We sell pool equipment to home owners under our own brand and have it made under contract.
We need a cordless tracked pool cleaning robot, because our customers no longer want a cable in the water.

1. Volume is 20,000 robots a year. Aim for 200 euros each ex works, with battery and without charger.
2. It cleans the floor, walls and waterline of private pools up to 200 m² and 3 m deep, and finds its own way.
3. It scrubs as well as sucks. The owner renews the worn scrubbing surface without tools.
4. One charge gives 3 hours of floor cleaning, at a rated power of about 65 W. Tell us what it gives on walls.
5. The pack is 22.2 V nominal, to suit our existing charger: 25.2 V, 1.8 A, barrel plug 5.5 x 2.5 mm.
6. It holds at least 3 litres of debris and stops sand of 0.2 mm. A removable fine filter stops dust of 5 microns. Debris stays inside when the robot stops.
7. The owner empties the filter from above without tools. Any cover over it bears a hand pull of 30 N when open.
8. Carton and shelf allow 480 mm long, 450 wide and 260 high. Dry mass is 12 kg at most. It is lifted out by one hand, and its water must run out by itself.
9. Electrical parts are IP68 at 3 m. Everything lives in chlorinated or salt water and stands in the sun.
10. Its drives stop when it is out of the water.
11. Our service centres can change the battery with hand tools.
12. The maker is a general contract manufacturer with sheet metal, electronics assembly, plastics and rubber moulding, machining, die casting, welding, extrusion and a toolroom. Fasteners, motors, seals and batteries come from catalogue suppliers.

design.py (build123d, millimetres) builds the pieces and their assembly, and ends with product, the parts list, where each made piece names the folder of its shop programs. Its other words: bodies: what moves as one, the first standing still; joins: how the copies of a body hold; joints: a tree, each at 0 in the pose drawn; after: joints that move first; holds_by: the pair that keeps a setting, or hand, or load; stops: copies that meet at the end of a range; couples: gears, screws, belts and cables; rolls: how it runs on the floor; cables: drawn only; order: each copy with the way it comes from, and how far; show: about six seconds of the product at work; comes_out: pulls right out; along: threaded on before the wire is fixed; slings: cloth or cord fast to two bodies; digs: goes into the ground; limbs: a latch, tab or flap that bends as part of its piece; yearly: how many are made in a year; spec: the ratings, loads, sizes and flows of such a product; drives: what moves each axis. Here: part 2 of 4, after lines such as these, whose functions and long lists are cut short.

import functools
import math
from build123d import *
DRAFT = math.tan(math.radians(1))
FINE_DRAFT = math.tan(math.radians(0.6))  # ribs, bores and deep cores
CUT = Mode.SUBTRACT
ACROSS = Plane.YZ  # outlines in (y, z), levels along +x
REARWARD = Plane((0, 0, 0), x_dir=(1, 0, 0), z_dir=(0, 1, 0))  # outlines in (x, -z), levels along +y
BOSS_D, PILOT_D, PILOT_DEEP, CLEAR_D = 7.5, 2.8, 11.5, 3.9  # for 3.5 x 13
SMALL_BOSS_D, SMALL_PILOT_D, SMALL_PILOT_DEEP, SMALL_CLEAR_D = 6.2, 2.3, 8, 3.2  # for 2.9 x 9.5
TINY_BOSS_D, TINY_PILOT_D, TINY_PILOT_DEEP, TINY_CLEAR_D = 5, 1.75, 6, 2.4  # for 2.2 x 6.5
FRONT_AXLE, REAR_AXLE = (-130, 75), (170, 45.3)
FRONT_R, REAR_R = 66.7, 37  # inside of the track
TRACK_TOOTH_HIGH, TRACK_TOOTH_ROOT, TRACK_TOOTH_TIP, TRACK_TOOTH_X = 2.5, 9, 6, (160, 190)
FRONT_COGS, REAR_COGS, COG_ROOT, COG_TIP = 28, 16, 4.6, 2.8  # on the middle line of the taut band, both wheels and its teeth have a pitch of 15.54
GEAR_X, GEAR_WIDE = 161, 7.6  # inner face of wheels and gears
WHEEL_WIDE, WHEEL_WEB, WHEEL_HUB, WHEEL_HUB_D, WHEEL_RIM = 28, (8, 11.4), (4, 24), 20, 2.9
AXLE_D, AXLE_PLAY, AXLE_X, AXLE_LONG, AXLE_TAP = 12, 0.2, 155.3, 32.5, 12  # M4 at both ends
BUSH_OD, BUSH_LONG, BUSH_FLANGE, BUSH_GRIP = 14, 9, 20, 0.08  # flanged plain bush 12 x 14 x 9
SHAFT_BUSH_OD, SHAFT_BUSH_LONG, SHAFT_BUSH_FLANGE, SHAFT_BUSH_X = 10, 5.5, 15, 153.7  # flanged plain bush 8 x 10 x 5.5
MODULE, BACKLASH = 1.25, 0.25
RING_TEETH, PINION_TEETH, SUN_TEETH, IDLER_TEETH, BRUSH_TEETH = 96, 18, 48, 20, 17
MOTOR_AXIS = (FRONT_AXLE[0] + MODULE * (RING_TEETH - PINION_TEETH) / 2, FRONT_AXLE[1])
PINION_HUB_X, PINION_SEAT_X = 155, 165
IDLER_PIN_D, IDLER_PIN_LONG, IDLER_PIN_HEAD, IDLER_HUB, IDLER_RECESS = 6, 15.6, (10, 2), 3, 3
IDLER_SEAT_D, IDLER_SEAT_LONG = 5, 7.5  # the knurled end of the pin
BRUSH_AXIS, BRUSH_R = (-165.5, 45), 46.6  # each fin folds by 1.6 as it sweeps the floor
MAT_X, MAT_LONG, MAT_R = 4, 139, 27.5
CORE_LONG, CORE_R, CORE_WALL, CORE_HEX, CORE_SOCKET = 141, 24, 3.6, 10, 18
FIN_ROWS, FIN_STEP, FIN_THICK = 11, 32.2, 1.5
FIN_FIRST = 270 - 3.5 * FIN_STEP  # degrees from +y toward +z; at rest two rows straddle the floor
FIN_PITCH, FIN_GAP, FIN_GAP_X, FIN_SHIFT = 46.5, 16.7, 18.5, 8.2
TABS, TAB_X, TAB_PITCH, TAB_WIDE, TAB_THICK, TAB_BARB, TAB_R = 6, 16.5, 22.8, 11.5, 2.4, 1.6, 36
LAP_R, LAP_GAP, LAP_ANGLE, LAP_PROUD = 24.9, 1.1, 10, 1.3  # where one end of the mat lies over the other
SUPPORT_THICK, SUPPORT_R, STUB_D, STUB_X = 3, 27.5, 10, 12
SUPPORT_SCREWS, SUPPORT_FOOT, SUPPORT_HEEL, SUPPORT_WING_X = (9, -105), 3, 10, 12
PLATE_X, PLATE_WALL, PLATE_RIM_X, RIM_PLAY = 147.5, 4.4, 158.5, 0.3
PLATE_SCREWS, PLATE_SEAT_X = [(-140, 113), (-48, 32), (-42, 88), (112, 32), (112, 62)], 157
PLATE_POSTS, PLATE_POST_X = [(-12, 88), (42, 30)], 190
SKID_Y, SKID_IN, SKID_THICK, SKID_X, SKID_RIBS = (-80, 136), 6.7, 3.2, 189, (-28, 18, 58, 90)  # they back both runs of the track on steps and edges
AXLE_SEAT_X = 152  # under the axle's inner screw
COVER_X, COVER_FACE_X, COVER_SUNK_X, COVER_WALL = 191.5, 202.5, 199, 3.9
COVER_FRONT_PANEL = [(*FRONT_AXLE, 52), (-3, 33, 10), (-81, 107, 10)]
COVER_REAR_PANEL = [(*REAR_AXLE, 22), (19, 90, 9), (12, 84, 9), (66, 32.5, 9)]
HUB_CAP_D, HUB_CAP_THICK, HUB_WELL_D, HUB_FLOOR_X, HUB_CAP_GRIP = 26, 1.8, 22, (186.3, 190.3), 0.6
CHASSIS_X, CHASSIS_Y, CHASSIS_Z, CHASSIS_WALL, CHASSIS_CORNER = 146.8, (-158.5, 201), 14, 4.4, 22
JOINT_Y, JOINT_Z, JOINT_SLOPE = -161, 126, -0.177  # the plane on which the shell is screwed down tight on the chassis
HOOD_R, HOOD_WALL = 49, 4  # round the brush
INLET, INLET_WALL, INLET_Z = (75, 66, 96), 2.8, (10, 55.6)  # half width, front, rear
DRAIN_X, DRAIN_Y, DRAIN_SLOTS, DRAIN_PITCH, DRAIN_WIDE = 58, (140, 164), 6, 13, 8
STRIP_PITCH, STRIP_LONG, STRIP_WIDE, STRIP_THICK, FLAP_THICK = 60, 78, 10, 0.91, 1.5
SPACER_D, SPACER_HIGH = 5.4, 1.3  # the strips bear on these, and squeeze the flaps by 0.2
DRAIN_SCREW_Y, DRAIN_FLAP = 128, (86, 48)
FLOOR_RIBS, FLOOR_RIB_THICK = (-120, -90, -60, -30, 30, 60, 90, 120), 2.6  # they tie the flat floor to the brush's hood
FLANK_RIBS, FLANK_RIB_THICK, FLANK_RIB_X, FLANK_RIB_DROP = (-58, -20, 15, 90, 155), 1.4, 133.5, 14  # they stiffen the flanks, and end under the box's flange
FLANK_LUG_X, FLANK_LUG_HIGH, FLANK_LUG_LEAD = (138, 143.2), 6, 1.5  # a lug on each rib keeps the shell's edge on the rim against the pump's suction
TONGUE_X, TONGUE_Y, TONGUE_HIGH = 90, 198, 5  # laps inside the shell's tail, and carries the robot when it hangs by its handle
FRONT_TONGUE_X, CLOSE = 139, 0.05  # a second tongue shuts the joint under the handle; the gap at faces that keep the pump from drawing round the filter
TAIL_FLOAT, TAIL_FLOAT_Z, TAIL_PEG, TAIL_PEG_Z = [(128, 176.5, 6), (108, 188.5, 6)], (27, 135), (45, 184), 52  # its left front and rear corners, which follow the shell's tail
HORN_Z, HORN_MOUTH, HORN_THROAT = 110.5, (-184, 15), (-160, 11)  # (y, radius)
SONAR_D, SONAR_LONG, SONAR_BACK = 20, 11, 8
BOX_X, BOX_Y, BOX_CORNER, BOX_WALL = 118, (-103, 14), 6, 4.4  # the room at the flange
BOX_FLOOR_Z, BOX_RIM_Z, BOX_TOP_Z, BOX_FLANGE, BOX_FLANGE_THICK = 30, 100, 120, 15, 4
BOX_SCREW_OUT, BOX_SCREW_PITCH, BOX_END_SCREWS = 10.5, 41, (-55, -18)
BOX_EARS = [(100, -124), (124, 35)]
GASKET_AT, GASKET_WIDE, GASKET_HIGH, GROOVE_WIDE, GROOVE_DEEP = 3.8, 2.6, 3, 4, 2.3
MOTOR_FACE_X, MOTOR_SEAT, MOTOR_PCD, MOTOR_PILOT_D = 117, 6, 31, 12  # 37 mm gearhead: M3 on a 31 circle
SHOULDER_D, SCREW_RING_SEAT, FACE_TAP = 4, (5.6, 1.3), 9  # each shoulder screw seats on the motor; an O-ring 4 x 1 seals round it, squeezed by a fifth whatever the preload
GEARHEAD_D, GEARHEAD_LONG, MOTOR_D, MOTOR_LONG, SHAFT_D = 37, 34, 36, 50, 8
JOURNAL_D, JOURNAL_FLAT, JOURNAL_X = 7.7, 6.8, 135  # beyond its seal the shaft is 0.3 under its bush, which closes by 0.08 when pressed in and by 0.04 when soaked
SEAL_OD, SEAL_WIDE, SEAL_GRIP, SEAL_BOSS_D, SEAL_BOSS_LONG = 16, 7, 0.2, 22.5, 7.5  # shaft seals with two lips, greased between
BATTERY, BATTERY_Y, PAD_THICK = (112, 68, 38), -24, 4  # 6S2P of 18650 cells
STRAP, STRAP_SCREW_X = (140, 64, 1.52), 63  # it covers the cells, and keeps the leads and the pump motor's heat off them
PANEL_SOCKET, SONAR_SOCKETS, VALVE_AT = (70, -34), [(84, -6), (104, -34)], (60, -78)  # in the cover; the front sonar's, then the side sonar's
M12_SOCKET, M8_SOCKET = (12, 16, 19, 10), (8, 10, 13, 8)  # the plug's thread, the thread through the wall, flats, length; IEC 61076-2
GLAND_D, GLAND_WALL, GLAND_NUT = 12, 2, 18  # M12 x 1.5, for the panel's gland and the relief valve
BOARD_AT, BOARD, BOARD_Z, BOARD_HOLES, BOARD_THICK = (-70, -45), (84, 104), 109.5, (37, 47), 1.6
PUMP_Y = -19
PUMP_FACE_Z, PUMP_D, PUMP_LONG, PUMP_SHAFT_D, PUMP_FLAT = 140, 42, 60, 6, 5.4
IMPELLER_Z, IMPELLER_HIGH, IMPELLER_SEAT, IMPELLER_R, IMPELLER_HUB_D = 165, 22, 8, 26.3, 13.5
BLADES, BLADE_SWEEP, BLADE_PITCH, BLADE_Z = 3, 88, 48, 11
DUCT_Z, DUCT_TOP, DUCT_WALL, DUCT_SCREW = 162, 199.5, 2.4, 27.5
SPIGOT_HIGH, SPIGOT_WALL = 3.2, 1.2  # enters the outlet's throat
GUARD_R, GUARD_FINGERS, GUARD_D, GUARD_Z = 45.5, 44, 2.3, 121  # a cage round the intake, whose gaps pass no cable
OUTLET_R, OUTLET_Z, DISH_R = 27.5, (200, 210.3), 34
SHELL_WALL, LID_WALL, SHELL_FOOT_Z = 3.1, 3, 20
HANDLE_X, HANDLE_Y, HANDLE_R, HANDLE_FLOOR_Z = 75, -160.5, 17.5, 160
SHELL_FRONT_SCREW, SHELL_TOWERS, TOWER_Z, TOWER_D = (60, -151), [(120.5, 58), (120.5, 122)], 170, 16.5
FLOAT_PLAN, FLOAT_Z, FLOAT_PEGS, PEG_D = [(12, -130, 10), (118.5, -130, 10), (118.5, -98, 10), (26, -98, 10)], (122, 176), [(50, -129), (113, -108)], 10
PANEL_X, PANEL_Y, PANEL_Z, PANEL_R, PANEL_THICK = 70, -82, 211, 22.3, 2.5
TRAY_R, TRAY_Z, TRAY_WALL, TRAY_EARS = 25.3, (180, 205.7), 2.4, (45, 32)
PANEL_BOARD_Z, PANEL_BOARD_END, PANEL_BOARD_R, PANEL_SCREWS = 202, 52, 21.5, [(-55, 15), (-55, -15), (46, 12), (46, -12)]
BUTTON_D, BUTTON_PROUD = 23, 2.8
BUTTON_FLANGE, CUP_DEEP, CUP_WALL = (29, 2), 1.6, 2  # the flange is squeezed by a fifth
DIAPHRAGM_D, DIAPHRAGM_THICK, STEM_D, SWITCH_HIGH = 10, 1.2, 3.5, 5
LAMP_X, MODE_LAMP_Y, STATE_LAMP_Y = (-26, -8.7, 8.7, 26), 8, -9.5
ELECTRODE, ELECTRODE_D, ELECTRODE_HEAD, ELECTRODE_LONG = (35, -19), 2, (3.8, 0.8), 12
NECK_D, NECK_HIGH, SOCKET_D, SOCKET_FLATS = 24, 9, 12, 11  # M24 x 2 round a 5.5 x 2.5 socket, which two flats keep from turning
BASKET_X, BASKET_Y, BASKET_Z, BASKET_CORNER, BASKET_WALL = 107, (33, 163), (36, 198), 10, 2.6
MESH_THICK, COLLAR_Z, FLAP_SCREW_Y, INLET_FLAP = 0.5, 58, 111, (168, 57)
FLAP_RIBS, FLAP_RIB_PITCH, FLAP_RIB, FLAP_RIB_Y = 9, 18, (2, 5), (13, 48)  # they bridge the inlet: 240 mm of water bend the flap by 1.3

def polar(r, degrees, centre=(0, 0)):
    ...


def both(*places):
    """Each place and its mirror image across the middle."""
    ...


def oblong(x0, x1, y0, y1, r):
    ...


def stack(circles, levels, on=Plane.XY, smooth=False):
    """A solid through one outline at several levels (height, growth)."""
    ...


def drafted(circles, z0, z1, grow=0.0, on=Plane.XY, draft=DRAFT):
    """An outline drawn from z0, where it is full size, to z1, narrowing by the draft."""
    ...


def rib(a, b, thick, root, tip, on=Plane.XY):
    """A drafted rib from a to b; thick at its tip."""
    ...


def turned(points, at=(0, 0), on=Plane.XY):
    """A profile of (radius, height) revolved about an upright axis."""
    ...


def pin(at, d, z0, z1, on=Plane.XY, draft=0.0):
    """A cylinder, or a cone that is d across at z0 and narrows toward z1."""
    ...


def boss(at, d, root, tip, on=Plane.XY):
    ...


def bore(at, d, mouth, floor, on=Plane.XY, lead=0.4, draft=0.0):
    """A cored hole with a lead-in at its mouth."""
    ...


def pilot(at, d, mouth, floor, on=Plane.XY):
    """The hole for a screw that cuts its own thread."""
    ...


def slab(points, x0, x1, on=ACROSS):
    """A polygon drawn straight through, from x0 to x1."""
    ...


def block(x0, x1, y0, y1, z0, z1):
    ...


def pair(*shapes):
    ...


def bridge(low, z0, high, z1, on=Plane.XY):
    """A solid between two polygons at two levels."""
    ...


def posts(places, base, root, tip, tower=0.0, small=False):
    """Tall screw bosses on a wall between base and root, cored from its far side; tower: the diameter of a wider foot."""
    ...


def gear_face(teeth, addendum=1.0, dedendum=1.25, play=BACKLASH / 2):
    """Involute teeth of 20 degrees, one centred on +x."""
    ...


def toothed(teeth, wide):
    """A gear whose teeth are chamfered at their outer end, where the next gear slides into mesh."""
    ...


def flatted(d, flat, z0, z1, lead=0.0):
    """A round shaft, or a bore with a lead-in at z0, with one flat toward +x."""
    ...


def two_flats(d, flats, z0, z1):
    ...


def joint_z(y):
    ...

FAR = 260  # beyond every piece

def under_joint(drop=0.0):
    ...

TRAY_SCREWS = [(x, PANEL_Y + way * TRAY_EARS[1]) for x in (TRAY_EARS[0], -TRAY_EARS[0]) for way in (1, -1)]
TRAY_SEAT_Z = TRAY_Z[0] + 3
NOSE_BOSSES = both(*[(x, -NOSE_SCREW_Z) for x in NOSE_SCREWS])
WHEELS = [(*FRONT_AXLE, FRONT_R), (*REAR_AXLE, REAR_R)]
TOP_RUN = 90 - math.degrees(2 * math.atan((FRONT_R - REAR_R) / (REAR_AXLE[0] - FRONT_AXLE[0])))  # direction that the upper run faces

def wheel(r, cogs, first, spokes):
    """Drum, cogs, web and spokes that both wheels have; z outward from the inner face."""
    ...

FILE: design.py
def wheel_hub():
    low, high = WHEEL_HUB
    middle, relief = (low + high) / 2, AXLE_D / 2 + 0.5
    add([pin((0, 0), WHEEL_HUB_D, end, sum(WHEEL_WEB) / 2, draft=-DRAFT) for end in WHEEL_HUB])
    add([bore((0, 0), BUSH_OD - BUSH_GRIP, low, low + BUSH_LONG - 1), bore((0, 0), BUSH_OD - BUSH_GRIP, high, high - BUSH_LONG + 1),
         turned([(0, low), (relief + 0.4, low), (relief - 0.2, middle), (relief + 0.4, high), (0, high)])], mode=CUT)


def make_front_wheel():
    with BuildPart() as front:
        wheel(FRONT_R, FRONT_COGS, 180, 9)
        extrude(gear_face(RING_TEETH, 1.25, 0.8, -BACKLASH / 2), WHEEL_WEB[0], dir=(0, 0, 1), mode=CUT)
        extrude(gear_face(SUN_TEETH), WHEEL_WEB[0], dir=(0, 0, 1))
        add(pin((0, 0), MODULE * SUN_TEETH - 8.5, 0, WHEEL_WEB[0], draft=DRAFT), mode=CUT)
        wheel_hub()
        with PolarLocations(42, 9):
            Cylinder(4, 2 * WHEEL_WIDE, mode=CUT)  # water drains out; the idler's pin can't pass
    return front.part


def make_rear_wheel():
    with BuildPart() as rear:
        wheel(REAR_R, REAR_COGS, 0, 8)
        add(pin((0, 0), 2 * (REAR_R - TRACK_TOOTH_HIGH - WHEEL_RIM), -0.01, WHEEL_WEB[0], draft=FINE_DRAFT), mode=CUT)
        wheel_hub()
        with PolarLocations(23, 8, 22.5):
            Cylinder(4, 2 * WHEEL_WIDE, mode=CUT)
    return rear.part


def make_axle():
    with BuildPart() as axle:
        Cylinder((AXLE_D - AXLE_PLAY) / 2, AXLE_LONG, align=(Align.CENTER, Align.CENTER, Align.MIN))
        chamfer(axle.edges().filter_by(GeomType.CIRCLE), 0.5)
        Cylinder(3.3 / 2, 2 * AXLE_LONG, mode=CUT)
        add([pin((0, 0), 4, 0, AXLE_TAP), pin((0, 0), 4, AXLE_LONG, AXLE_LONG - AXLE_TAP)], mode=CUT)
    return axle.part


def make_pinion():
    hub, seat = PINION_HUB_X - GEAR_X, PINION_SEAT_X - GEAR_X
    with BuildPart() as pinion:
        add(toothed(PINION_TEETH, GEAR_WIDE))
        add(boss((0, 0), 14.5, 0, hub))
        add(flatted(JOURNAL_D + 0.05, JOURNAL_FLAT + 0.05, hub, seat, 0.6), mode=CUT)
        add(pin((0, 0), 14, GEAR_WIDE, seat, draft=DRAFT), mode=CUT)
    return pinion.part


def make_idler():
    rim = MODULE * IDLER_TEETH / 2 - 4.2
    with BuildPart() as idler:
        add(toothed(IDLER_TEETH, GEAR_WIDE - 0.5))
        add(boss((0, 0), 11, 0, -IDLER_HUB))
        add([turned([(5.7, 0), (rim, 0), (rim - 0.2, 2), (5.9, 2)]), pin((0, 0), 2 * rim, GEAR_WIDE, GEAR_WIDE - IDLER_RECESS, draft=4 * DRAFT)], mode=CUT)
        add(bore((0, 0), IDLER_PIN_D + 0.2, -IDLER_HUB, GEAR_WIDE), mode=CUT)
    return idler.part


def make_idler_pin():
    """z from its knurled end; the shoulder sets the idler's end play."""
    r, seat, long, (head, high) = IDLER_PIN_D / 2, IDLER_SEAT_D / 2, IDLER_PIN_LONG, IDLER_PIN_HEAD
    with BuildPart() as headed:
        with BuildSketch(Plane.XZ):
            Polygon((0, 0), (seat - 0.4, 0), (seat, 0.8), (seat, IDLER_SEAT_LONG), (r, IDLER_SEAT_LONG), (r, long), (head / 2, long),
                    (head / 2, long + high - 0.6), (head / 2 - 0.6, long + high), (0, long + high), align=None)
        revolve(axis=Axis.Z)
    return headed.part


def hexagon(flats, z0, z1, narrow):
    return bridge(*[v for z, f in ((z0, flats), (z1, flats - narrow)) for v in ([polar(f / math.sqrt(3), 60 * k) for k in range(6)], z)])


def make_brush_gear():
    shoulder = MAT_X + CORE_LONG + 0.4 - GEAR_X
    with BuildPart() as gear:
        add(toothed(BRUSH_TEETH, GEAR_WIDE))
        add(turned([(0, 0), (AXLE_D / 2 - 0.1, 0), (AXLE_D / 2 - 0.1, -7.8), (AXLE_D / 2 - 0.3, shoulder), (0, shoulder)]))
        add(hexagon(CORE_HEX - 0.1, shoulder, shoulder - CORE_SOCKET + 2, 0.34))
        add(turned([(0, GEAR_WIDE), (6.3, GEAR_WIDE), (6.2, 2.8), (3.2, 2.8), (2.4, shoulder - CORE_SOCKET + 4.5), (0, shoulder - CORE_SOCKET + 4.5)]), mode=CUT)
    return gear.part


def bearing_to(a, b):
    return math.degrees(math.atan2(b[1] - a[1], b[0] - a[0]))


def meshed(driver, driver_teeth, driver_turn, at, teeth):
    """The turn at which a gear's teeth lie in its driver's gaps."""
    way = bearing_to(driver, at)
    return (way + 180 + 180 / teeth + (way - driver_turn) * driver_teeth / teeth) % (360 / teeth)


SUN_SPAN, IDLER_SPAN, BRUSH_SPAN = MODULE * (SUN_TEETH + IDLER_TEETH) / 2, MODULE * (IDLER_TEETH + BRUSH_TEETH) / 2, math.dist(FRONT_AXLE, BRUSH_AXIS)
IDLER_AXIS = polar(SUN_SPAN, bearing_to(FRONT_AXLE,
        BRUSH_AXIS) + math.degrees(math.acos((SUN_SPAN ** 2 + BRUSH_SPAN ** 2 - IDLER_SPAN ** 2) / (2 * SUN_SPAN * BRUSH_SPAN))), FRONT_AXLE)
IDLER_TURN = meshed(FRONT_AXLE, SUN_TEETH, 0, IDLER_AXIS, IDLER_TEETH)
BRUSH_TURN = meshed(IDLER_AXIS, IDLER_TEETH, IDLER_TURN, BRUSH_AXIS, BRUSH_TEETH)
BRUSH_GEAR_TURN = BRUSH_TURN + 12 * 360 / BRUSH_TEETH
TAB_ANGLE = BRUSH_GEAR_TURN - 120
BRUSH_BUSH_X, IDLER_BOSS_X = GEAR_X - 1.3, GEAR_X - IDLER_HUB - 0.2
IDLER_PIN_X, AXLE_BORE = IDLER_BOSS_X - IDLER_SEAT_LONG, AXLE_D - AXLE_PLAY + 0.1


def make_side_plate_left():
    inner, web, boss_end = PLATE_X, PLATE_X + PLATE_WALL, GEAR_X + WHEEL_HUB[0] - 1.3
    low = lambda y: FRONT_AXLE[1] - FRONT_R + SKID_IN
    high = lambda y: FRONT_AXLE[1] + (FRONT_R - SKID_IN - (y - FRONT_AXLE[0]) * math.cos(math.radians(TOP_RUN))) / math.sin(math.radians(TOP_RUN))
    with BuildPart() as plate:
        add(drafted(WHEELS, inner, PLATE_RIM_X, -RIM_PLAY, ACROSS))
        add(drafted(WHEELS, PLATE_RIM_X, web, -RIM_PLAY - 2.7, ACROSS), mode=CUT)
        for axle, r in ((FRONT_AXLE, FRONT_R), (REAR_AXLE, REAR_R)):  # ribs
            add([rib(polar(8, turn, axle), polar(r - 2.6, turn, axle), 1.8, web - 1, PLATE_RIM_X - 1.5, ACROSS)
                 for turn in ((45, 135, 180, 305) if r == FRONT_R else (0, 90, 180, 270))])
        add([rib(*[(y, run(y)) for y in SKID_Y], SKID_THICK, web - 1, SKID_X, ACROSS) for run in (low, high)])
        add([rib((y, low(y)), (y, high(y)), 2.8, web - 1, SKID_X - 1.5, ACROSS) for y in SKID_RIBS])
        add([boss(p, 18.5, web - 1, boss_end, ACROSS) for p in (FRONT_AXLE, REAR_AXLE)])
        add([boss(BRUSH_AXIS, BUSH_FLANGE, web - 1, BRUSH_BUSH_X, ACROSS), boss(MOTOR_AXIS, SHAFT_BUSH_FLANGE + 1, web - 1, SHAFT_BUSH_X, ACROSS),
             boss(IDLER_AXIS, 12, web - 1, IDLER_BOSS_X, ACROSS)])
        add([boss(p, 14, web - 1, PLATE_SEAT_X + 3, ACROSS) for p in PLATE_SCREWS])
        add([boss(p, 16, web - 1, PLATE_POST_X, ACROSS) for p in PLATE_POSTS])
        for axle in (FRONT_AXLE, REAR_AXLE):
            add([bore(axle, AXLE_BORE, boss_end, AXLE_X, ACROSS), pin(axle, 4.5, inner, AXLE_X, ACROSS), pin(axle, 12, inner, AXLE_SEAT_X, ACROSS, DRAFT)], mode=CUT)
        add([bore(BRUSH_AXIS, BUSH_OD - BUSH_GRIP, BRUSH_BUSH_X, inner, ACROSS), bore(MOTOR_AXIS, SHAFT_BUSH_OD - BUSH_GRIP, SHAFT_BUSH_X, inner, ACROSS),
             bore(IDLER_AXIS, IDLER_SEAT_D - 0.06, IDLER_BOSS_X, inner, ACROSS, 0.2)], mode=CUT)
        for p in PLATE_SCREWS:  # cups over the chassis's bosses
            add([bore(p, BOSS_D + 0.7, inner, PLATE_SEAT_X, ACROSS, 0.8, DRAFT), pin(p, CLEAR_D, inner, GEAR_X, ACROSS)], mode=CUT)
        for p in PLATE_POSTS:  # hollow posts that take the cover's pegs
            add([boss(p, 11.4, inner - 1, PLATE_POST_X - 2.6, ACROSS), pin(p, 6.3, PLATE_POST_X - 3, PLATE_POST_X, ACROSS)], mode=CUT)
    return plate.part


def make_side_plate_right():
    with BuildPart() as plate:
        add(mirror(make_side_plate_left(), Plane.YZ, mode=Mode.PRIVATE))
    return plate.part


def cover_body(wall=0.0):
    """The side cover as a solid; with wall, the room inside it."""
    edge = [(COVER_X - wall, 0), (COVER_FACE_X - 3.2 - wall * 0.4, -0.18), (COVER_FACE_X - 1.7 - wall * 0.7, -0.9), (COVER_FACE_X - 0.6 - wall * 0.9, -2.8),
            (COVER_FACE_X - wall, -6.5)]
    sunk = [(COVER_SUNK_X - wall, -1.4 + wall * 0.5), (COVER_SUNK_X + 0.5 - wall * 0.9, -0.3 + wall * 0.65),
            (COVER_FACE_X - 0.6 - wall * 0.8, 0.9 + wall * 0.75), (COVER_FACE_X + 0.1 - wall * 0.8, 2 + wall * 0.7), (COVER_FACE_X + 1, 2.2 + wall * 0.7)]
    body = stack(WHEELS, [(x, grow - RIM_PLAY - wall * (1, 1.01, 0.85, 0.5, 0.1)[k]) for k, (x, grow) in enumerate(edge)], ACROSS)
    return body.cut(stack(COVER_FRONT_PANEL, sunk, ACROSS), stack(COVER_REAR_PANEL, sunk, ACROSS))


def hub_wells(wall=0.0):
    floor, ledge = HUB_FLOOR_X[1] - wall * (HUB_FLOOR_X[1] - HUB_FLOOR_X[0]) / COVER_WALL, COVER_SUNK_X - HUB_CAP_THICK - wall * 0.9
    well, seat = HUB_WELL_D / 2 + wall, HUB_CAP_D / 2 + 0.15 + wall
    return [turned([(0, floor), (well - 0.08, floor), (well, ledge), (seat, ledge), (seat + 0.05, COVER_SUNK_X + 0.5 - wall / 2),
                    (0, COVER_SUNK_X + 0.5 - wall / 2)], axle, ACROSS) for axle in (FRONT_AXLE, REAR_AXLE)]


def make_side_cover_left():
    with BuildPart() as cover:
        add(cover_body())
        add(cover_body(COVER_WALL), mode=CUT)
        add([well & block(0, COVER_SUNK_X - 1, -FAR, FAR, -FAR, FAR) for well in hub_wells(COVER_WALL)])
        add(hub_wells(), mode=CUT)
        for axle in (FRONT_AXLE, REAR_AXLE):
            add([bore(axle, AXLE_BORE + 0.1, HUB_FLOOR_X[0], AXLE_X + AXLE_LONG, ACROSS), pin(axle, 4.5, HUB_FLOOR_X[0], COVER_SUNK_X, ACROSS)], mode=CUT)
        for p in PLATE_POSTS:
            add([boss(p, 8, COVER_FACE_X - 1, PLATE_POST_X, ACROSS), boss(p, 6, PLATE_POST_X, PLATE_POST_X - 5, ACROSS)])
            add(pin(p, 3.6, PLATE_POST_X - 5, COVER_FACE_X - COVER_WALL, ACROSS, FINE_DRAFT), mode=CUT)
    return cover.part


def make_side_cover_right():
    with BuildPart() as cover:
        add(mirror(make_side_cover_left(), Plane.YZ, mode=Mode.PRIVATE))
    return cover.part


def make_hub_cap():
    """A soft plug; z outward, its face on z = 0."""
    r = (HUB_WELL_D + HUB_CAP_GRIP) / 2
    with BuildPart() as cap:
        with BuildSketch(Plane.XZ):
            Polygon((0, 0), (0, -HUB_CAP_THICK), (r - 2, -HUB_CAP_THICK), (r - 1.8, -7), (r - 0.8, -7), (r - 0.06, -5.8), (r, -HUB_CAP_THICK),
                    (HUB_CAP_D / 2, -HUB_CAP_THICK), (HUB_CAP_D / 2 - 0.05, -0.3), (HUB_CAP_D / 2 - 0.35, 0), align=None)
        revolve(axis=Axis.Z)
    return cap.part


# ================================================================ brush; z outward from the mat's inner end
def core_r(z):
    return CORE_R - z * FINE_DRAFT


TAB_PLACES = [TAB_X - MAT_X + k * TAB_PITCH for k in range(TABS)]
SEAM = Plane((0, 0, 0), x_dir=(0, 0, 1), z_dir=(1, 0, 0))  # outlines along the row of tabs, levels outward


def tab(z):
    """A barbed tab, which the slots in both ends of the mat are pulled over."""
    half = [(CORE_R - CORE_WALL, TAB_WIDE / 2), (MAT_R + 0.2, TAB_WIDE / 2), (MAT_R + 0.2, TAB_WIDE / 2 + TAB_BARB), (MAT_R + 1.5, TAB_WIDE / 2 + TAB_BARB), (TAB_R, TAB_WIDE / 2 - 0.3)]
    return slab([*[(r, z - w) for r, w in half], *[(r, z + w) for r, w in half[::-1]]], -TAB_THICK / 2, TAB_THICK / 2, Plane.XZ)


def make_brush_core():
    """A sealed tube, which also floats the nose, with the tabs toward +x."""
    floor = CORE_LONG - CORE_SOCKET
    with BuildPart() as core:
        with BuildSketch(Plane.XZ):
            Polygon((CORE_R - CORE_WALL, 0), (CORE_R, 0), (core_r(CORE_LONG - 1), CORE_LONG - 1), (core_r(CORE_LONG) - 1, CORE_LONG), (0, CORE_LONG),
                    (0, floor - CORE_WALL), (7.8, floor - CORE_WALL),
                    (8, CORE_LONG - CORE_WALL), (core_r(CORE_LONG - CORE_WALL) - CORE_WALL, CORE_LONG - CORE_WALL), align=None)
        revolve(axis=Axis.Z)
        add([tab(z) for z in TAB_PLACES])
        add(hexagon(CORE_HEX + 0.1, CORE_LONG, floor, 0.38), mode=CUT)
    return core.part


def make_brush_plug():
    inner, stub, flange = CORE_R - CORE_WALL, STUB_D / 2 + 0.12, MAT_X - SUPPORT_THICK / 2 - 0.5
    end = STUB_X - MAT_X + 1
    with BuildPart() as plug:
        with BuildSketch(Plane.XZ):
            Polygon((stub + 0.5, -flange), (MAT_R - 0.6, -flange), (MAT_R - 0.5, 0), (inner, 0), (inner - 0.07, 6), (inner - 0.6, 6.6), (inner - 1.8, 6.6),
                    (inner - 2, 0), (stub + 2.2, 0), (stub + 2, end + 2), (0, end + 2), (0, end), (stub - 0.13, end), (stub, 0.5 - flange), align=None)
        revolve(axis=Axis.Z)
    return plug.part


FIN_ANGLES = [FIN_FIRST - TAB_ANGLE + k * FIN_STEP for k in range(FIN_ROWS)]


def fin_spans(row):
    """The fins of one row, between its gaps; no fin is under 4 wide."""
    first = FIN_GAP_X - MAT_X + (row if row < FIN_ROWS - 1 else -1) * FIN_SHIFT
    gaps = [g for g in (first + k * FIN_PITCH for k in range(-3, 4)) if FIN_GAP / 2 + 4 <= g <= MAT_LONG - FIN_GAP / 2 - 4]
    ends = [0, *(g + way * FIN_GAP / 2 for g in gaps for way in (-1, 1)), MAT_LONG]
    return list(zip(ends[::2], ends[1::2]))


def fin_section(turn):
    return [polar(way * thick / 2, turn + 90, polar(r, turn))
            for r, thick, way in ((MAT_R - 1, FIN_THICK + 0.4, -1), (BRUSH_R, FIN_THICK - 0.2, -1), (BRUSH_R, FIN_THICK - 0.2, 1), (MAT_R - 1, FIN_THICK + 0.4, 1))]


def sector(inner, outer, start, end):
    """Part of a ring, over the mat's length."""
    return Solid.revolve(Face(Wire.make_polygon([(*polar(r, start), z) for r, z in ((inner, 0), (outer, 0), (outer, MAT_LONG), (inner, MAT_LONG))])), end - start, Axis.Z)


def tab_slots(top):
    """Through both ends of the mat, each in a dish that takes the barbs."""
    return [tool for z in TAB_PLACES for tool in (
        drafted(oblong(z - TAB_WIDE / 2 - 0.1, z + TAB_WIDE / 2 + 0.1, -TAB_THICK / 2 - 0.1, TAB_THICK / 2 + 0.1, 0.3), CORE_R - CORE_WALL, MAT_R + 1, on=SEAM, draft=-DRAFT),
        drafted([(z - 6.5, 0, 2.4), (z + 6.5, 0, 2.4)], MAT_R + 0.1, top, on=SEAM, draft=-DRAFT))]


def make_brush_mat_left():
    """An open mat: the owner wraps it round the core and buttons both ends over the tabs."""
    slit = math.degrees(LAP_GAP / LAP_R)
    with BuildPart() as mat:
        Cylinder(MAT_R, MAT_LONG, align=(Align.CENTER, Align.CENTER, Align.MIN), rotation=(0, 0, 180))
        add([slab(fin_section(turn), *span, Plane.XY) for row, turn in enumerate(FIN_ANGLES) for span in fin_spans(row)])
        add(sector(MAT_R - 1, MAT_R + LAP_PROUD, -LAP_ANGLE - 1, FIN_ANGLES[0]))
        add(pin((0, 0), 2 * CORE_R * 0.975, 0, MAT_LONG, draft=FINE_DRAFT), mode=CUT)  # buttoned, it is stretched by 2.5%
        add([sector(LAP_R, MAT_R + 2, -LAP_ANGLE - slit, -LAP_ANGLE), sector(LAP_R, LAP_R + LAP_GAP, -LAP_ANGLE, LAP_ANGLE),
             sector(CORE_R - CORE_WALL, LAP_R + LAP_GAP, LAP_ANGLE, LAP_ANGLE + slit)], mode=CUT)
        add(tab_slots(MAT_R + 2), mode=CUT)
    return mat.part


def make_brush_mat_right():
    with BuildPart() as mat:
        add(mirror(make_brush_mat_left(), Plane.XZ, mode=Mode.PRIVATE))
    return mat.part


def make_brush_support():
    y, z = BRUSH_AXIS
    wall, screw, sole = y + HOOD_R - 0.1, SUPPORT_SCREWS[1], CHASSIS_Z - SUPPORT_FOOT
    heel = wall - SUPPORT_HEEL
    with BuildPart() as support:
        with BuildSketch(ACROSS):
            with Locations(BRUSH_AXIS):
                Circle(SUPPORT_R)
            Polygon((y, z - 22), (heel, sole), (screw, sole), (screw, CHASSIS_Z), (wall, CHASSIS_Z), (wall, z), (y, z + 20), align=None)
        extrude(amount=SUPPORT_THICK / 2, both=True)
        add(pair(turned([(0, 0), (STUB_D / 2, 0), (STUB_D / 2 - 0.13, STUB_X - 0.8), (STUB_D / 2 - 0.8, STUB_X), (0, STUB_X)], BRUSH_AXIS, ACROSS)))
        add(pair(pin(BRUSH_AXIS, STUB_D - 4.4, STUB_X, 1.2, ACROSS, DRAFT)), mode=CUT)
        with BuildSketch(Plane.XY.offset(sole)):
            with Locations((0, screw)):
                SlotCenterToCenter(2 * SUPPORT_SCREWS[0], 12)
        extrude(amount=SUPPORT_FOOT)
        wing = oblong(heel, screw, sole, CHASSIS_Z, 0.5)  # a wing on each side ties the blade's heel to the foot
        add(pair(drafted(wing, SUPPORT_THICK / 2, SUPPORT_WING_X, on=ACROSS, draft=FINE_DRAFT)))
        add([pin(p, CLEAR_D, sole, CHASSIS_Z) for p in both(SUPPORT_SCREWS)], mode=CUT)
    return support.part


# ================================================================ chassis
def tunnel(wall=0.0):
    """The brush's room; with wall, that and the hood over it."""
    start, middle, end = (polar(HOOD_R + wall, turn, BRUSH_AXIS) for turn in (1.5, 60, 116))
    foot = (start[0] + start[1] * FINE_DRAFT, 0)
    edges = [Edge.make_three_point_arc(start, middle, end), *Wire.make_polygon([end, (end[0], 0), foot, start], close=False).edges()]
    return Pos(X=-FAR) * ACROSS.location * Solid.extrude(Face(Wire(edges)), (0, 0, 2 * FAR))

def tub(wall=0.0):
    front, rear = CHASSIS_Y
    plan = [(CHASSIS_X - 7, front + 7, 7), (CHASSIS_X - CHASSIS_CORNER, rear - CHASSIS_CORNER, CHASSIS_CORNER),
            (CHASSIS_CORNER - CHASSIS_X, rear - CHASSIS_CORNER, CHASSIS_CORNER), (7 - CHASSIS_X, front + 7, 7)]
    lean = lambda z: (z - JOINT_Z) * FINE_DRAFT - wall
    return stack(plan, [(CHASSIS_Z + wall, lean(CHASSIS_Z) - 3 + wall * 0.6), (CHASSIS_Z + 3 + wall * 0.45, lean(CHASSIS_Z + 3)),
                        (JOINT_Z + 1 + wall, lean(JOINT_Z + 1 + wall))])


def inlet(wall=0.0):
    half, front, rear = INLET
    plan = oblong(-half, half, front, rear, 6)
    if not wall:
        return drafted(plan, INLET_Z[0] - 1, INLET_Z[1] + 1, 0.2, draft=FINE_DRAFT)
    return stack(plan, [(INLET_Z[0], wall - 0.1), (CHASSIS_Z + 1, wall), (INLET_Z[1], inlet_grow(INLET_Z[1], wall))])


def inlet_grow(z, wall):
    """How far the outside of the inlet's tube stands from its outline."""
    return wall - (z - CHASSIS_Z - 1) * FINE_DRAFT


FLOOR_Z = CHASSIS_Z + CHASSIS_WALL
DRAIN_SCREWS = both(*[(DRAIN_X + way * STRIP_PITCH / 2, DRAIN_SCREW_Y) for way in (1, -1)])
EAR_Z, DRAIN_STRIP_Z, INLET_STRIP_Z = BOX_RIM_Z - BOX_FLANGE_THICK, CHASSIS_Z - SPACER_HIGH, COLLAR_Z + SPACER_HIGH


def tongue():
    rim = joint_z(TONGUE_Y)
    face = CHASSIS_Y[1] - CHASSIS_WALL - (JOINT_Z - rim) * FINE_DRAFT + 0.05
    low = [(-TONGUE_X, face), (TONGUE_X, face), (TONGUE_X, TONGUE_Y + 0.1), (-TONGUE_X, TONGUE_Y + 0.1)]
    return bridge(low, rim - 2, [(x * 0.98, y + lean) for (x, y), lean in zip(low, (0.1, 0.1, -0.3, -0.3))], rim + TONGUE_HIGH)


def front_tongue():
    face, rim = CHASSIS_Y[0] + CLOSE, joint_z(CHASSIS_Y[0])
    low = [(-FRONT_TONGUE_X, face), (FRONT_TONGUE_X, face), (FRONT_TONGUE_X, face + 3), (-FRONT_TONGUE_X, face + 3)]
    return bridge(low, rim - 1, [(x * 0.99, y + lean) for (x, y), lean in zip(low, (0.15, 0.15, -0.3, -0.3))], rim + TONGUE_HIGH)


def flank_rib(y):
    """Its lug stands behind the shell's edge, and slopes on the outside as a lead-in."""
    (inner, outer), rim, root = FLANK_LUG_X, joint_z(y), FLOOR_Z - 1
    step, top = rim - FLANK_RIB_DROP, rim + FLANK_LUG_HIGH
    profile = [(0, root), (outer, root), (outer, rim - 1), (outer - FLANK_LUG_LEAD, top), (inner + (top - step) * DRAFT, top), (inner, step), (0, step)]
    return rib((FLANK_RIB_X, y), (CHASSIS_X, y), FLANK_RIB_THICK, root, top) & slab([(x, -z) for x, z in profile], -FAR, FAR, REARWARD)


def sonar_way():
    """The hole in the front wall, which the horn's boss fills."""
    return pin((0, -HORN_Z), SONAR_D + 5.6, CHASSIS_Y[0] - 1, CHASSIS_Y[0] + CHASSIS_WALL + 1, REARWARD, 1.5 * DRAFT)


def make_chassis():
    with BuildPart() as chassis:
        add(tub())
        add(tub(CHASSIS_WALL), mode=CUT)
        add(tunnel(HOOD_WALL) & tub(0.5))
        add(pair(notch(*MOTOR_AXIS, SHAFT_D / 2 + 3, CHASSIS_X - 2, PLATE_X - CLOSE, ACROSS)))  # beads round the shafts' notches meet the side plates
        add(under_joint(), mode=Mode.INTERSECT)
        add(inlet(INLET_WALL))
        add([tongue(), front_tongue()])
        for y in (BASKET_Y[0] + 14, BASKET_Y[1] - 45):  # these steady the basket
            add(rib((-100, y), (100, y), FLOOR_RIB_THICK, FLOOR_Z - 1, BASKET_Z[0] - 0.2))
        add([rib((x, BRUSH_AXIS[0] + HOOD_R + HOOD_WALL), (x, INLET[1] - 8), FLOOR_RIB_THICK, FLOOR_Z - 1, BOX_FLOOR_Z - 1) for x in FLOOR_RIBS if abs(x) < 100])
        add([rib((x, BRUSH_AXIS[0] + HOOD_R + HOOD_WALL), (x, 22), FLOOR_RIB_THICK, FLOOR_Z - 1, BOX_FLOOR_Z - 1) for x in FLOOR_RIBS if abs(x) > 100])
        add([rib((x, 104), (x, 197), FLOOR_RIB_THICK, FLOOR_Z - 1, FLOOR_Z + 8) for x in (-106, 0, 106)])
        add([rib((-130, y), (130, y), FLOOR_RIB_THICK, FLOOR_Z - 1, FLOOR_Z + 8) for y in (-75, -37, 1, 176)])  # water drains round their ends
        add(pair(*[flank_rib(y) for y in FLANK_RIBS]))
        add([boss(p, BOSS_D, FLOOR_Z - 1, CHASSIS_Z + PILOT_DEEP + 1.5) for p in both(SUPPORT_SCREWS)])
        add([boss(p, SMALL_BOSS_D, FLOOR_Z - 1, CHASSIS_Z + SMALL_PILOT_DEEP + 2) for p in DRAIN_SCREWS])
        add([pin(p, SPACER_D, CHASSIS_Z + 1, DRAIN_STRIP_Z) for p in DRAIN_SCREWS])
        add([boss(p, PEG_D, FLOOR_Z - 1, TAIL_PEG_Z) for p in both(TAIL_PEG)])
        add([boss(p, PEG_D - 4.4, CHASSIS_Z - 1, TAIL_PEG_Z - 2.4) for p in both(TAIL_PEG)], mode=CUT)
        add(pair(*[boss(p, BOSS_D, CHASSIS_X - 2.5, PLATE_SEAT_X, ACROSS) for p in PLATE_SCREWS]))
        add([boss(p, TOWER_D, FLOOR_Z - 1, TOWER_Z) for p in both(*SHELL_TOWERS)])  # the shell's screws come up through these
        add([tool for p in both(*SHELL_TOWERS) for tool in (boss(p, TOWER_D - 4.8, CHASSIS_Z - 1, TOWER_Z - 3), pin(p, CLEAR_D, TOWER_Z - 4, TOWER_Z))], mode=CUT)
        posts(both(SHELL_FRONT_SCREW), 85, 86, HANDLE_FLOOR_Z - SHELL_WALL, tower=10)
        posts(both(BOX_EARS[1]), CHASSIS_Z, FLOOR_Z - 1, EAR_Z, tower=12)
        posts(both(BOX_EARS[0]), 58, 60, EAR_Z)
        add([tunnel(), inlet()], mode=CUT)
        add(pair(*[pilot(p, PILOT_D, PLATE_SEAT_X, PLATE_SEAT_X - PILOT_DEEP, ACROSS) for p in PLATE_SCREWS]), mode=CUT)
        add([pilot(p, PILOT_D, CHASSIS_Z, CHASSIS_Z + PILOT_DEEP - 0.5) for p in both(SUPPORT_SCREWS)], mode=CUT)
        add([pilot(p, SMALL_PILOT_D, DRAIN_STRIP_Z, CHASSIS_Z + SMALL_PILOT_DEEP) for p in DRAIN_SCREWS], mode=CUT)
        add([drafted(oblong(x - DRAIN_WIDE / 2, x + DRAIN_WIDE / 2, *DRAIN_Y, 3), FLOOR_Z + 1, CHASSIS_Z - 1)
             for x in [s * DRAIN_X + (k - (DRAIN_SLOTS - 1) / 2) * DRAIN_PITCH for s in (1, -1) for k in range(DRAIN_SLOTS)]], mode=CUT)
        add([pin(p, CLEAR_D, CHASSIS_Y[0] - 1, CHASSIS_Y[0] + CHASSIS_WALL + 1, REARWARD) for p in NOSE_BOSSES], mode=CUT)
        add(sonar_way(), mode=CUT)
        add(pair(notch(*MOTOR_AXIS, SHAFT_D / 2 + 1, CHASSIS_X - 6, CHASSIS_X + 1, ACROSS)), mode=CUT)  # the drive shafts drop in
    return chassis.part


def notch(u, z, r, start, end, on):
    """A slot that is open upward, round a shaft at u and height z."""
    return stack([(u, z, r), (u, z + 60, r + 1.5)], [(start, 0), (end, 0)], on)


def flap(size, screws):
    """A silicone flap; its screw holes lie on y = 0, and it reaches toward +y."""
    with BuildPart() as sheet:
        with BuildSketch():
            with Locations((0, size[1] / 2 - STRIP_WIDE / 2 - 1)):
                RectangleRounded(*size, 3)
            with Locations([(x, 0) for x in screws]):
                Circle(SPACER_D / 2 + 0.1, mode=CUT)
        extrude(amount=FLAP_THICK)
    return sheet.part


INLET_SCREWS = [s * INLET_FLAP[0] / 4 + way * STRIP_PITCH / 2 for s in (1, -1) for way in (1, -1)]


def make_drain_flap():
    """Suction holds it shut; out of the pool the water in the hull bends it open."""
    return flap(DRAIN_FLAP, (-STRIP_PITCH / 2, STRIP_PITCH / 2))


def make_inlet_flap():
    """It bends only between its strips and its ribs."""
    (thick, high), (near, far) = FLAP_RIB, FLAP_RIB_Y
    with BuildPart() as valve:
        add(flap(INLET_FLAP, INLET_SCREWS))
        with GridLocations(FLAP_RIB_PITCH, 0, FLAP_RIBS, 1):
            add(rib((0, near), (0, far), thick, FLAP_THICK - 0.5, FLAP_THICK + high))
    return valve.part


def strip(size, pitch, hole):
    with BuildPart() as plate:
        with BuildSketch():
            RectangleRounded(*size[:2], 2)
            with GridLocations(pitch, 0, 2, 1):
                Circle(hole / 2, mode=CUT)
        extrude(amount=size[2])
    return plate.part


def make_flap_strip():
    return strip((STRIP_LONG, STRIP_WIDE, STRIP_THICK), STRIP_PITCH, SMALL_CLEAR_D)


def make_battery_strap():
    return strip(STRAP, 2 * STRAP_SCREW_X, CLEAR_D)


def make_battery_pad():
    with BuildPart() as pad:
        with BuildSketch():
            RectangleRounded(BATTERY[0] - 16, STRAP[1] - 24, 2)
        extrude(amount=PAD_THICK)
    return pad.part


# ================================================================ sealed motor box and pump
BOX_PLAN = oblong(-BOX_X, BOX_X, *BOX_Y, BOX_CORNER)
BOX_SCREWS = [*[(k * BOX_SCREW_PITCH, y) for k in range(-2, 3) for y in (BOX_Y[0] - BOX_SCREW_OUT, BOX_Y[1] + BOX_SCREW_OUT)],
              *both(*[(BOX_X + BOX_SCREW_OUT, y) for y in BOX_END_SCREWS]),
              *[polar(BOX_CORNER + BOX_SCREW_OUT, 90 * k - 45, c) for k, c in enumerate(BOX_PLAN)]]
FACE_SCREWS = [polar(MOTOR_PCD / 2, 45 + 90 * k) for k in range(4)]
BATTERY_Z = BOX_FLOOR_Z + BOX_WALL
STRAP_Z = BATTERY_Z + BATTERY[2] + PAD_THICK * 0.7
DUCT_SCREWS = both(*[(DUCT_SCREW, PUMP_Y + way * DUCT_SCREW) for way in (1, -1)])
BOARD_SCREWS = [(BOARD_AT[0] + i * BOARD_HOLES[0], BOARD_AT[1] + j * BOARD_HOLES[1]) for i in (1, -1) for j in (1, -1)]


def box_body(wall=0.0):
    """The box's tub as a solid; with wall, the room inside it."""
    lean = lambda z: BOX_WALL - wall + (z - BOX_RIM_Z) * FINE_DRAFT
    floor = BOX_FLOOR_Z + wall
    return stack(BOX_PLAN, [(floor, lean(floor) - 2 + wall * 0.4), (floor + 2 - wall * 0.4, lean(floor)), (BOX_RIM_Z + wall, lean(BOX_RIM_Z + wall))])


def seal_gland(at, face, on):
    """Seat of a motor's face, its four screws and its shaft seal; the motor lies below face."""
    seat = face + MOTOR_SEAT
    add(boss(at, SEAL_BOSS_D, seat - 2, seat + SEAL_BOSS_LONG, on))
    add([bore(at, SEAL_OD - SEAL_GRIP, seat + SEAL_BOSS_LONG, seat, on), pin(at, MOTOR_PILOT_D + 0.1, face - 1, seat, on)], mode=CUT)
    for u, v in FACE_SCREWS:
        p = (at[0] + u, at[1] + v)
        add(boss(p, 9.2, seat - 2.5, seat, on))
        add([pin(p, SHOULDER_D + 0.1, face - 1, seat, on), bore(p, SCREW_RING_SEAT[0], seat, seat - SCREW_RING_SEAT[1], on, 0.15)], mode=CUT)


def gland_seat(at, outside, inside, d=GLAND_D, flats=GLAND_NUT):
    """The hole for a gland, valve or socket, and a pocket that keeps its nut or flange from turning."""
    floor = outside + math.copysign(GLAND_WALL, inside - outside)
    add([pin(at, d + 0.2, outside, floor), Pos(*at) * hexagon(flats + 0.3, floor, inside, 0)], mode=CUT)


def make_motor_box():
    y, z = MOTOR_AXIS
    with BuildPart() as box:
        add(box_body())
        add(stack(BOX_PLAN, [(EAR_Z - 0.3, 1), (EAR_Z, BOX_FLANGE - 0.07), (BOX_RIM_Z, BOX_FLANGE)]))
        add([drafted([(x, ear - math.copysign(8, ear), 5.5), (x, ear, 5.5)], BOX_RIM_Z, EAR_Z) for x, ear in both(*BOX_EARS)])
        add([boss(p, BOSS_D, EAR_Z + 1, BOX_RIM_Z - PILOT_DEEP - 0.5) for p in BOX_SCREWS])
        add([boss(p, BOSS_D + 3.2, EAR_Z + 1, EAR_Z - 2) for p in both(*BOX_EARS)])  # cups that find the chassis's posts
        add([box_body(BOX_WALL), *[bore(p, BOSS_D + 0.4, EAR_Z - 2, EAR_Z, lead=0.7) for p in both(*BOX_EARS)]], mode=CUT)
        for plane in (ACROSS, Plane((0, 0, 0), x_dir=(0, 1, 0), z_dir=(-1, 0, 0))):
            up = plane.y_dir.Z
            for way in (1, -1):  # two flat ribs carry the gearhead's face
                u = y + way * FACE_SCREWS[0][0]
                add(bridge([(u - 3.3, up * BATTERY_Z), (u + 3.3, up * BATTERY_Z), (u + 2.7, up * (z + 16)), (u - 2.7, up * (z + 16))], MOTOR_FACE_X,
                           [(u - 4.3, up * BATTERY_Z), (u + 4.3, up * BATTERY_Z), (u + 3.7, up * (z + 18)), (u - 3.7, up * (z + 18))], BOX_X + 1, plane))
            seal_gland((y, up * z), MOTOR_FACE_X, plane)
        add(stack(BOX_PLAN, [(BOX_RIM_Z - GROOVE_DEEP, GASKET_AT + GROOVE_WIDE / 2), (BOX_RIM_Z, GASKET_AT + GROOVE_WIDE / 2 + 0.05)]) - stack(BOX_PLAN,
                [(BOX_RIM_Z - GROOVE_DEEP, GASKET_AT - GROOVE_WIDE / 2), (BOX_RIM_Z, GASKET_AT - GROOVE_WIDE / 2 - 0.05)]), mode=CUT)
        half, deep = BATTERY[0] / 2 + 1.4, BATTERY[1] / 2 + 1.4
        add([rib((x - 14, BATTERY_Y - deep), (x + 14, BATTERY_Y - deep), 2, BATTERY_Z - 1, BATTERY_Z + 12) for x in (-35, 35)])  # the battery's cradle
        add([rib((x, BATTERY_Y + way * 10), (x, BATTERY_Y + way * 30), 2, BATTERY_Z - 1, BATTERY_Z + 12) for x in (-half, half) for way in (1, -1)])
        add([rib((x, BATTERY_Y + deep - 0.2), (x, BOX_Y[1]), 2, BATTERY_Z - 1, BATTERY_Z + 12) for x in (-35, 35)])
        posts(both((STRAP_SCREW_X, BATTERY_Y)), BOX_FLOOR_Z, BATTERY_Z - 1, STRAP_Z)
        add([pilot(p, PILOT_D, BOX_RIM_Z, BOX_RIM_Z - PILOT_DEEP + 1) for p in BOX_SCREWS], mode=CUT)
        add([pin(p, CLEAR_D, EAR_Z, BOX_RIM_Z) for p in both(*BOX_EARS)], mode=CUT)
    return box.part


def box_cover_body(wall=0.0):
    """The cover's tray and the pump motor's tower; with wall, the room inside them."""
    lean = lambda z: BOX_WALL - wall - (z - BOX_RIM_Z) * DRAFT - 2.4
    top, tower = BOX_TOP_Z - wall, PUMP_FACE_Z + 4 - wall * 4 / BOX_WALL
    low = BOX_RIM_Z - 2 - wall
    tray = stack(BOX_PLAN, [(low, lean(low)), (top - 2 + wall * 0.4, lean(top)), (top, lean(top) - 2 + wall * 0.4)])
    return tray + pin((0, PUMP_Y), PUMP_D + 1.5 + 2 * (BOX_WALL - wall), tower, top - 1, draft=-DRAFT)


def make_box_cover():
    with BuildPart() as cover:
        add(box_cover_body() & block(-FAR, FAR, -FAR, FAR, BOX_RIM_Z, FAR))
        add(drafted(BOX_PLAN, BOX_RIM_Z, BOX_RIM_Z + BOX_FLANGE_THICK, BOX_FLANGE))
        add(stack(BOX_PLAN, [(BOX_RIM_Z - 2, -0.8), (BOX_RIM_Z - 1.4, -0.25), (BOX_RIM_Z, -0.2)]))  # pilot
        add(box_cover_body(BOX_WALL), mode=CUT)
        seal_gland((0, PUMP_Y), PUMP_FACE_Z, Plane.XY)
        posts(DUCT_SCREWS, BOX_TOP_Z - BOX_WALL, BOX_TOP_Z - 1, DUCT_Z)
        add([boss(p, SMALL_BOSS_D, BOX_TOP_Z - 1, BOARD_Z) for p in BOARD_SCREWS])
        add([pilot(p, SMALL_PILOT_D, BOARD_Z, BOARD_Z + SMALL_PILOT_DEEP + 0.5) for p in BOARD_SCREWS], mode=CUT)
        for p, sizes in [(VALVE_AT, ()), (PANEL_SOCKET, M12_SOCKET[1:3]), *[(p, M8_SOCKET[1:3]) for p in SONAR_SOCKETS]]:
            gland_seat(p, BOX_TOP_Z, BOX_TOP_Z - BOX_WALL, *sizes)
        add([pin(p, CLEAR_D, BOX_RIM_Z, BOX_RIM_Z + BOX_FLANGE_THICK) for p in BOX_SCREWS], mode=CUT)
    return cover.part


def make_gasket():
    """Drawn at its free height; the cover squeezes it by a quarter."""
    half = GASKET_WIDE / 2
    section = lambda way: [(z, GASKET_AT + way * w) for z, w in ((0, half - 0.6), (0.7, half), (GASKET_HIGH - 0.7, half), (GASKET_HIGH, half - 0.6))]
    with BuildPart() as gasket:
        add(stack(BOX_PLAN, section(1)))
        add(stack(BOX_PLAN, section(-1)), mode=CUT)
    return gasket.part


DUCT_RIM = GUARD_R + 2


def make_duct():
    high, throat, spigot = DUCT_TOP - DUCT_Z, OUTLET_R, OUTLET_R - 0.25
    with BuildPart() as duct:
        with BuildSketch(Plane.XZ):
            with BuildLine():
                ThreePointArc((throat + 6, 0), (throat + 1.95, 1.7), (throat + 0.15, 6))  # bell mouth
                Polyline((throat + 0.15, 6), (throat - 0.15, high - 8), (spigot - SPIGOT_WALL, high), (spigot - SPIGOT_WALL - 0.05, high + SPIGOT_HIGH),
                         (spigot - 0.5, high + SPIGOT_HIGH), (spigot, high + SPIGOT_HIGH - 1.2), (spigot, high), (throat - 0.2 + DUCT_WALL, high),
                         (throat + 0.2 + DUCT_WALL, 6), (throat + 3.7, 3.7), (throat + 6.5, 3), (DUCT_RIM - 0.1, 3), (DUCT_RIM, 0), (throat + 6, 0))
            make_face()
        revolve(axis=Axis.Z)
        with PolarLocations(GUARD_R, GUARD_FINGERS):
            add(boss((0, 0), GUARD_D, 1, GUARD_Z - DUCT_Z))
        with PolarLocations(DUCT_SCREW * math.sqrt(2), 4, 45):
            Cylinder(CLEAR_D / 2, 10, mode=CUT)
    return duct.part


def blade_z(turn):
    return BLADE_Z + BLADE_PITCH * turn / 360


def make_impeller():
    """Lifts the water when it turns clockwise, seen from above."""
    def section(turn):
        thick = 1 + 1.2 * math.cos(math.radians(180 * turn / BLADE_SWEEP))
        z = blade_z(turn)
        skirt = [(r - 1, 2.5), (r + 0.2, 2.5), (r + 0.2 + (z - 2.5) * DRAFT, z - thick * 0.85)]  # drafted toward the lower half
        return Wire.make_polygon([(*polar(at, turn), high) for at, high in (*skirt, (IMPELLER_R, z - thick / 2), (IMPELLER_R, z + thick / 2), (r - 1, z + thick * 0.85))])
    r = IMPELLER_HUB_D / 2
    with BuildPart() as impeller:
        with BuildSketch(Plane.XZ):
            Polygon((0, 0), (r - 0.3, 0), (r, 3.5), (r - 0.2, IMPELLER_HIGH - 0.6), (r - 0.6, IMPELLER_HIGH), (0, IMPELLER_HIGH), align=None)
        revolve(axis=Axis.Z)
        with PolarLocations(0, BLADES):
            add(Solid.make_loft([section(BLADE_SWEEP * (k / 6 - 0.5)) for k in range(7)]))
        add([flatted(PUMP_SHAFT_D + 0.05, PUMP_FLAT + 0.05, 0, IMPELLER_SEAT, 0.5), pin((0, 0), 9.8, IMPELLER_HIGH, IMPELLER_SEAT, draft=DRAFT)], mode=CUT)
    return impeller.part


# ================================================================ control panel; about its middle, z as in the product
PANEL_LINE = lambda r: [(-PANEL_X, 0, r), (PANEL_X, 0, r)]
PANEL_UNDER, BUTTON_Z = PANEL_Z - PANEL_THICK, PANEL_Z - PANEL_THICK - CUP_DEEP
LAMPS = [(x, y) for y in (MODE_LAMP_Y, STATE_LAMP_Y) for x in LAMP_X]


def lamp_windows(grow=0.0):
    """Four round ones for the modes, and four bars that grow with the charge."""
    bars = [oblong(x - 2.2, x + 2.2, STATE_LAMP_Y - half, STATE_LAMP_Y + half, 0.6) for k, x in enumerate(LAMP_X) for half in [1.2 + 0.7 * k]]
    return [drafted(plan, PANEL_UNDER, PANEL_Z, grow) for plan in [*([(x, MODE_LAMP_Y, 2.8)] for x in LAMP_X), *bars]]


def make_light_guide():
    with BuildPart() as guide:
        add(drafted(oblong(LAMP_X[0] - 5, LAMP_X[-1] + 5, STATE_LAMP_Y - 5.5, MODE_LAMP_Y + 5, 3), PANEL_UNDER, PANEL_UNDER - 1.6))
        add(lamp_windows())
    return guide.part


def make_panel_face():
    rim, (socket, button) = TRAY_Z[1], both((PANEL_X, 0))
    with BuildPart() as face:
        add(drafted(PANEL_LINE(PANEL_R), rim + 1, PANEL_Z))
        add(drafted(PANEL_LINE(TRAY_R), rim, PANEL_Z - SHELL_WALL - CLOSE))  # flange under the shell
        add(drafted(PANEL_LINE(TRAY_R - TRAY_WALL - 0.1), rim, rim - 1.6))  # spigot of the weld
        add(drafted(PANEL_LINE(PANEL_R - 1.7), rim - 1.6, PANEL_UNDER), mode=CUT)
        add(turned([(0, PANEL_Z - 1), (NECK_D / 2, PANEL_Z - 1), (NECK_D / 2, PANEL_Z + NECK_HIGH - 1), (NECK_D / 2 - 1, PANEL_Z + NECK_HIGH),
                    (0, PANEL_Z + NECK_HIGH)], socket))
        add([pin(socket, NECK_D - 6, PANEL_Z + NECK_HIGH, PANEL_Z, draft=DRAFT), Pos(*socket) * two_flats(SOCKET_D + 0.2, SOCKET_FLATS + 0.2, PANEL_UNDER, PANEL_Z)], mode=CUT)
        add(pin(button, BUTTON_D + 0.4, PANEL_UNDER, PANEL_Z), mode=CUT)
        add([boss(p, TINY_BOSS_D, PANEL_UNDER + 1, PANEL_BOARD_Z) for p in PANEL_SCREWS])
        add([pilot(p, TINY_PILOT_D, PANEL_BOARD_Z, PANEL_BOARD_Z + TINY_PILOT_DEEP) for p in PANEL_SCREWS], mode=CUT)
        add(lamp_windows(0.08), mode=CUT)
        for p in both(ELECTRODE):
            add([pin(p, ELECTRODE_D + 0.1, PANEL_UNDER - 0.01, PANEL_Z), pin(p, ELECTRODE_HEAD[0] + 0.1, PANEL_Z - 0.5, PANEL_Z)], mode=CUT)
    return face.part


def make_panel_tray():
    """Welded under the face, it keeps the panel's board dry."""
    low, high = TRAY_Z
    with BuildPart() as tray:
        add(drafted(PANEL_LINE(TRAY_R + (high - low) * FINE_DRAFT), low, high, draft=FINE_DRAFT))
        add([drafted([(x, way * (TRAY_R - 2), 5), (x, way * TRAY_EARS[1], 5)], low, TRAY_SEAT_Z) for x in (TRAY_EARS[0], -TRAY_EARS[0]) for way in (1, -1)])
        add(drafted(PANEL_LINE(TRAY_R - TRAY_WALL), high, low + TRAY_WALL, draft=FINE_DRAFT), mode=CUT)
        add([pin((x, y - PANEL_Y), CLEAR_D, low, TRAY_SEAT_Z) for x, y in TRAY_SCREWS], mode=CUT)
        gland_seat((0, 0), low, low + TRAY_WALL)
    return tray.part


def make_button():
    """z from its cup's floor. Only the middle gives, so that 3 m of water put under 1 N on a switch of 2.6 N."""
    r, top, tip = BUTTON_D / 2, PANEL_Z + BUTTON_PROUD - BUTTON_Z, PANEL_BOARD_Z + SWITCH_HIGH + 0.4 - BUTTON_Z
    stem, rim, roof, (flange, thick) = STEM_D / 2, DIAPHRAGM_D / 2, top - DIAPHRAGM_THICK, BUTTON_FLANGE
    with BuildPart() as button:
        with BuildSketch(Plane.XZ):
            with BuildLine():
                Polyline((r - 2, top), (0, top), (0, tip), (stem, tip), (stem + 0.2, roof), (rim - 0.2, roof), (rim, 0), (flange / 2, 0), (flange / 2, thick),
                         (r, thick), (r, top - 2))
                RadiusArc((r, top - 2), (r - 2, top), -2)
            make_face()
            with Locations((7, top)):
                Rectangle(1, 0.5, mode=CUT)  # a ring for the fingertip
        revolve(axis=Axis.Z)
    return button.part


def make_button_cup():
    """Welded under the face, it clamps the button's flange and takes the water's push."""
    room, hole = BUTTON_FLANGE[0] / 2 + 0.7, DIAPHRAGM_D / 2
    with BuildPart() as cup:
        with BuildSketch(Plane.XZ):
            Polygon((hole, 0), (hole + 0.3, -CUP_WALL), (room + CUP_WALL - 0.1, -CUP_WALL), (room + CUP_WALL, CUP_DEEP), (room + 0.05, CUP_DEEP), (room, 0), align=None)
        revolve(axis=Axis.Z)
    return cup.part


def make_electrode():
    d, high = ELECTRODE_HEAD
    with BuildPart() as electrode:
        with BuildSketch(Plane.XZ):
            Polygon((0, high), (d / 2 - 0.3, high), (d / 2, high - 0.3), (d / 2, 0), (ELECTRODE_D / 2, 0), (ELECTRODE_D / 2, 0.3 - ELECTRODE_LONG),
                    (ELECTRODE_D / 2 - 0.2, -ELECTRODE_LONG), (0, -ELECTRODE_LONG), align=None)
        revolve(axis=Axis.Z)
    return electrode.part
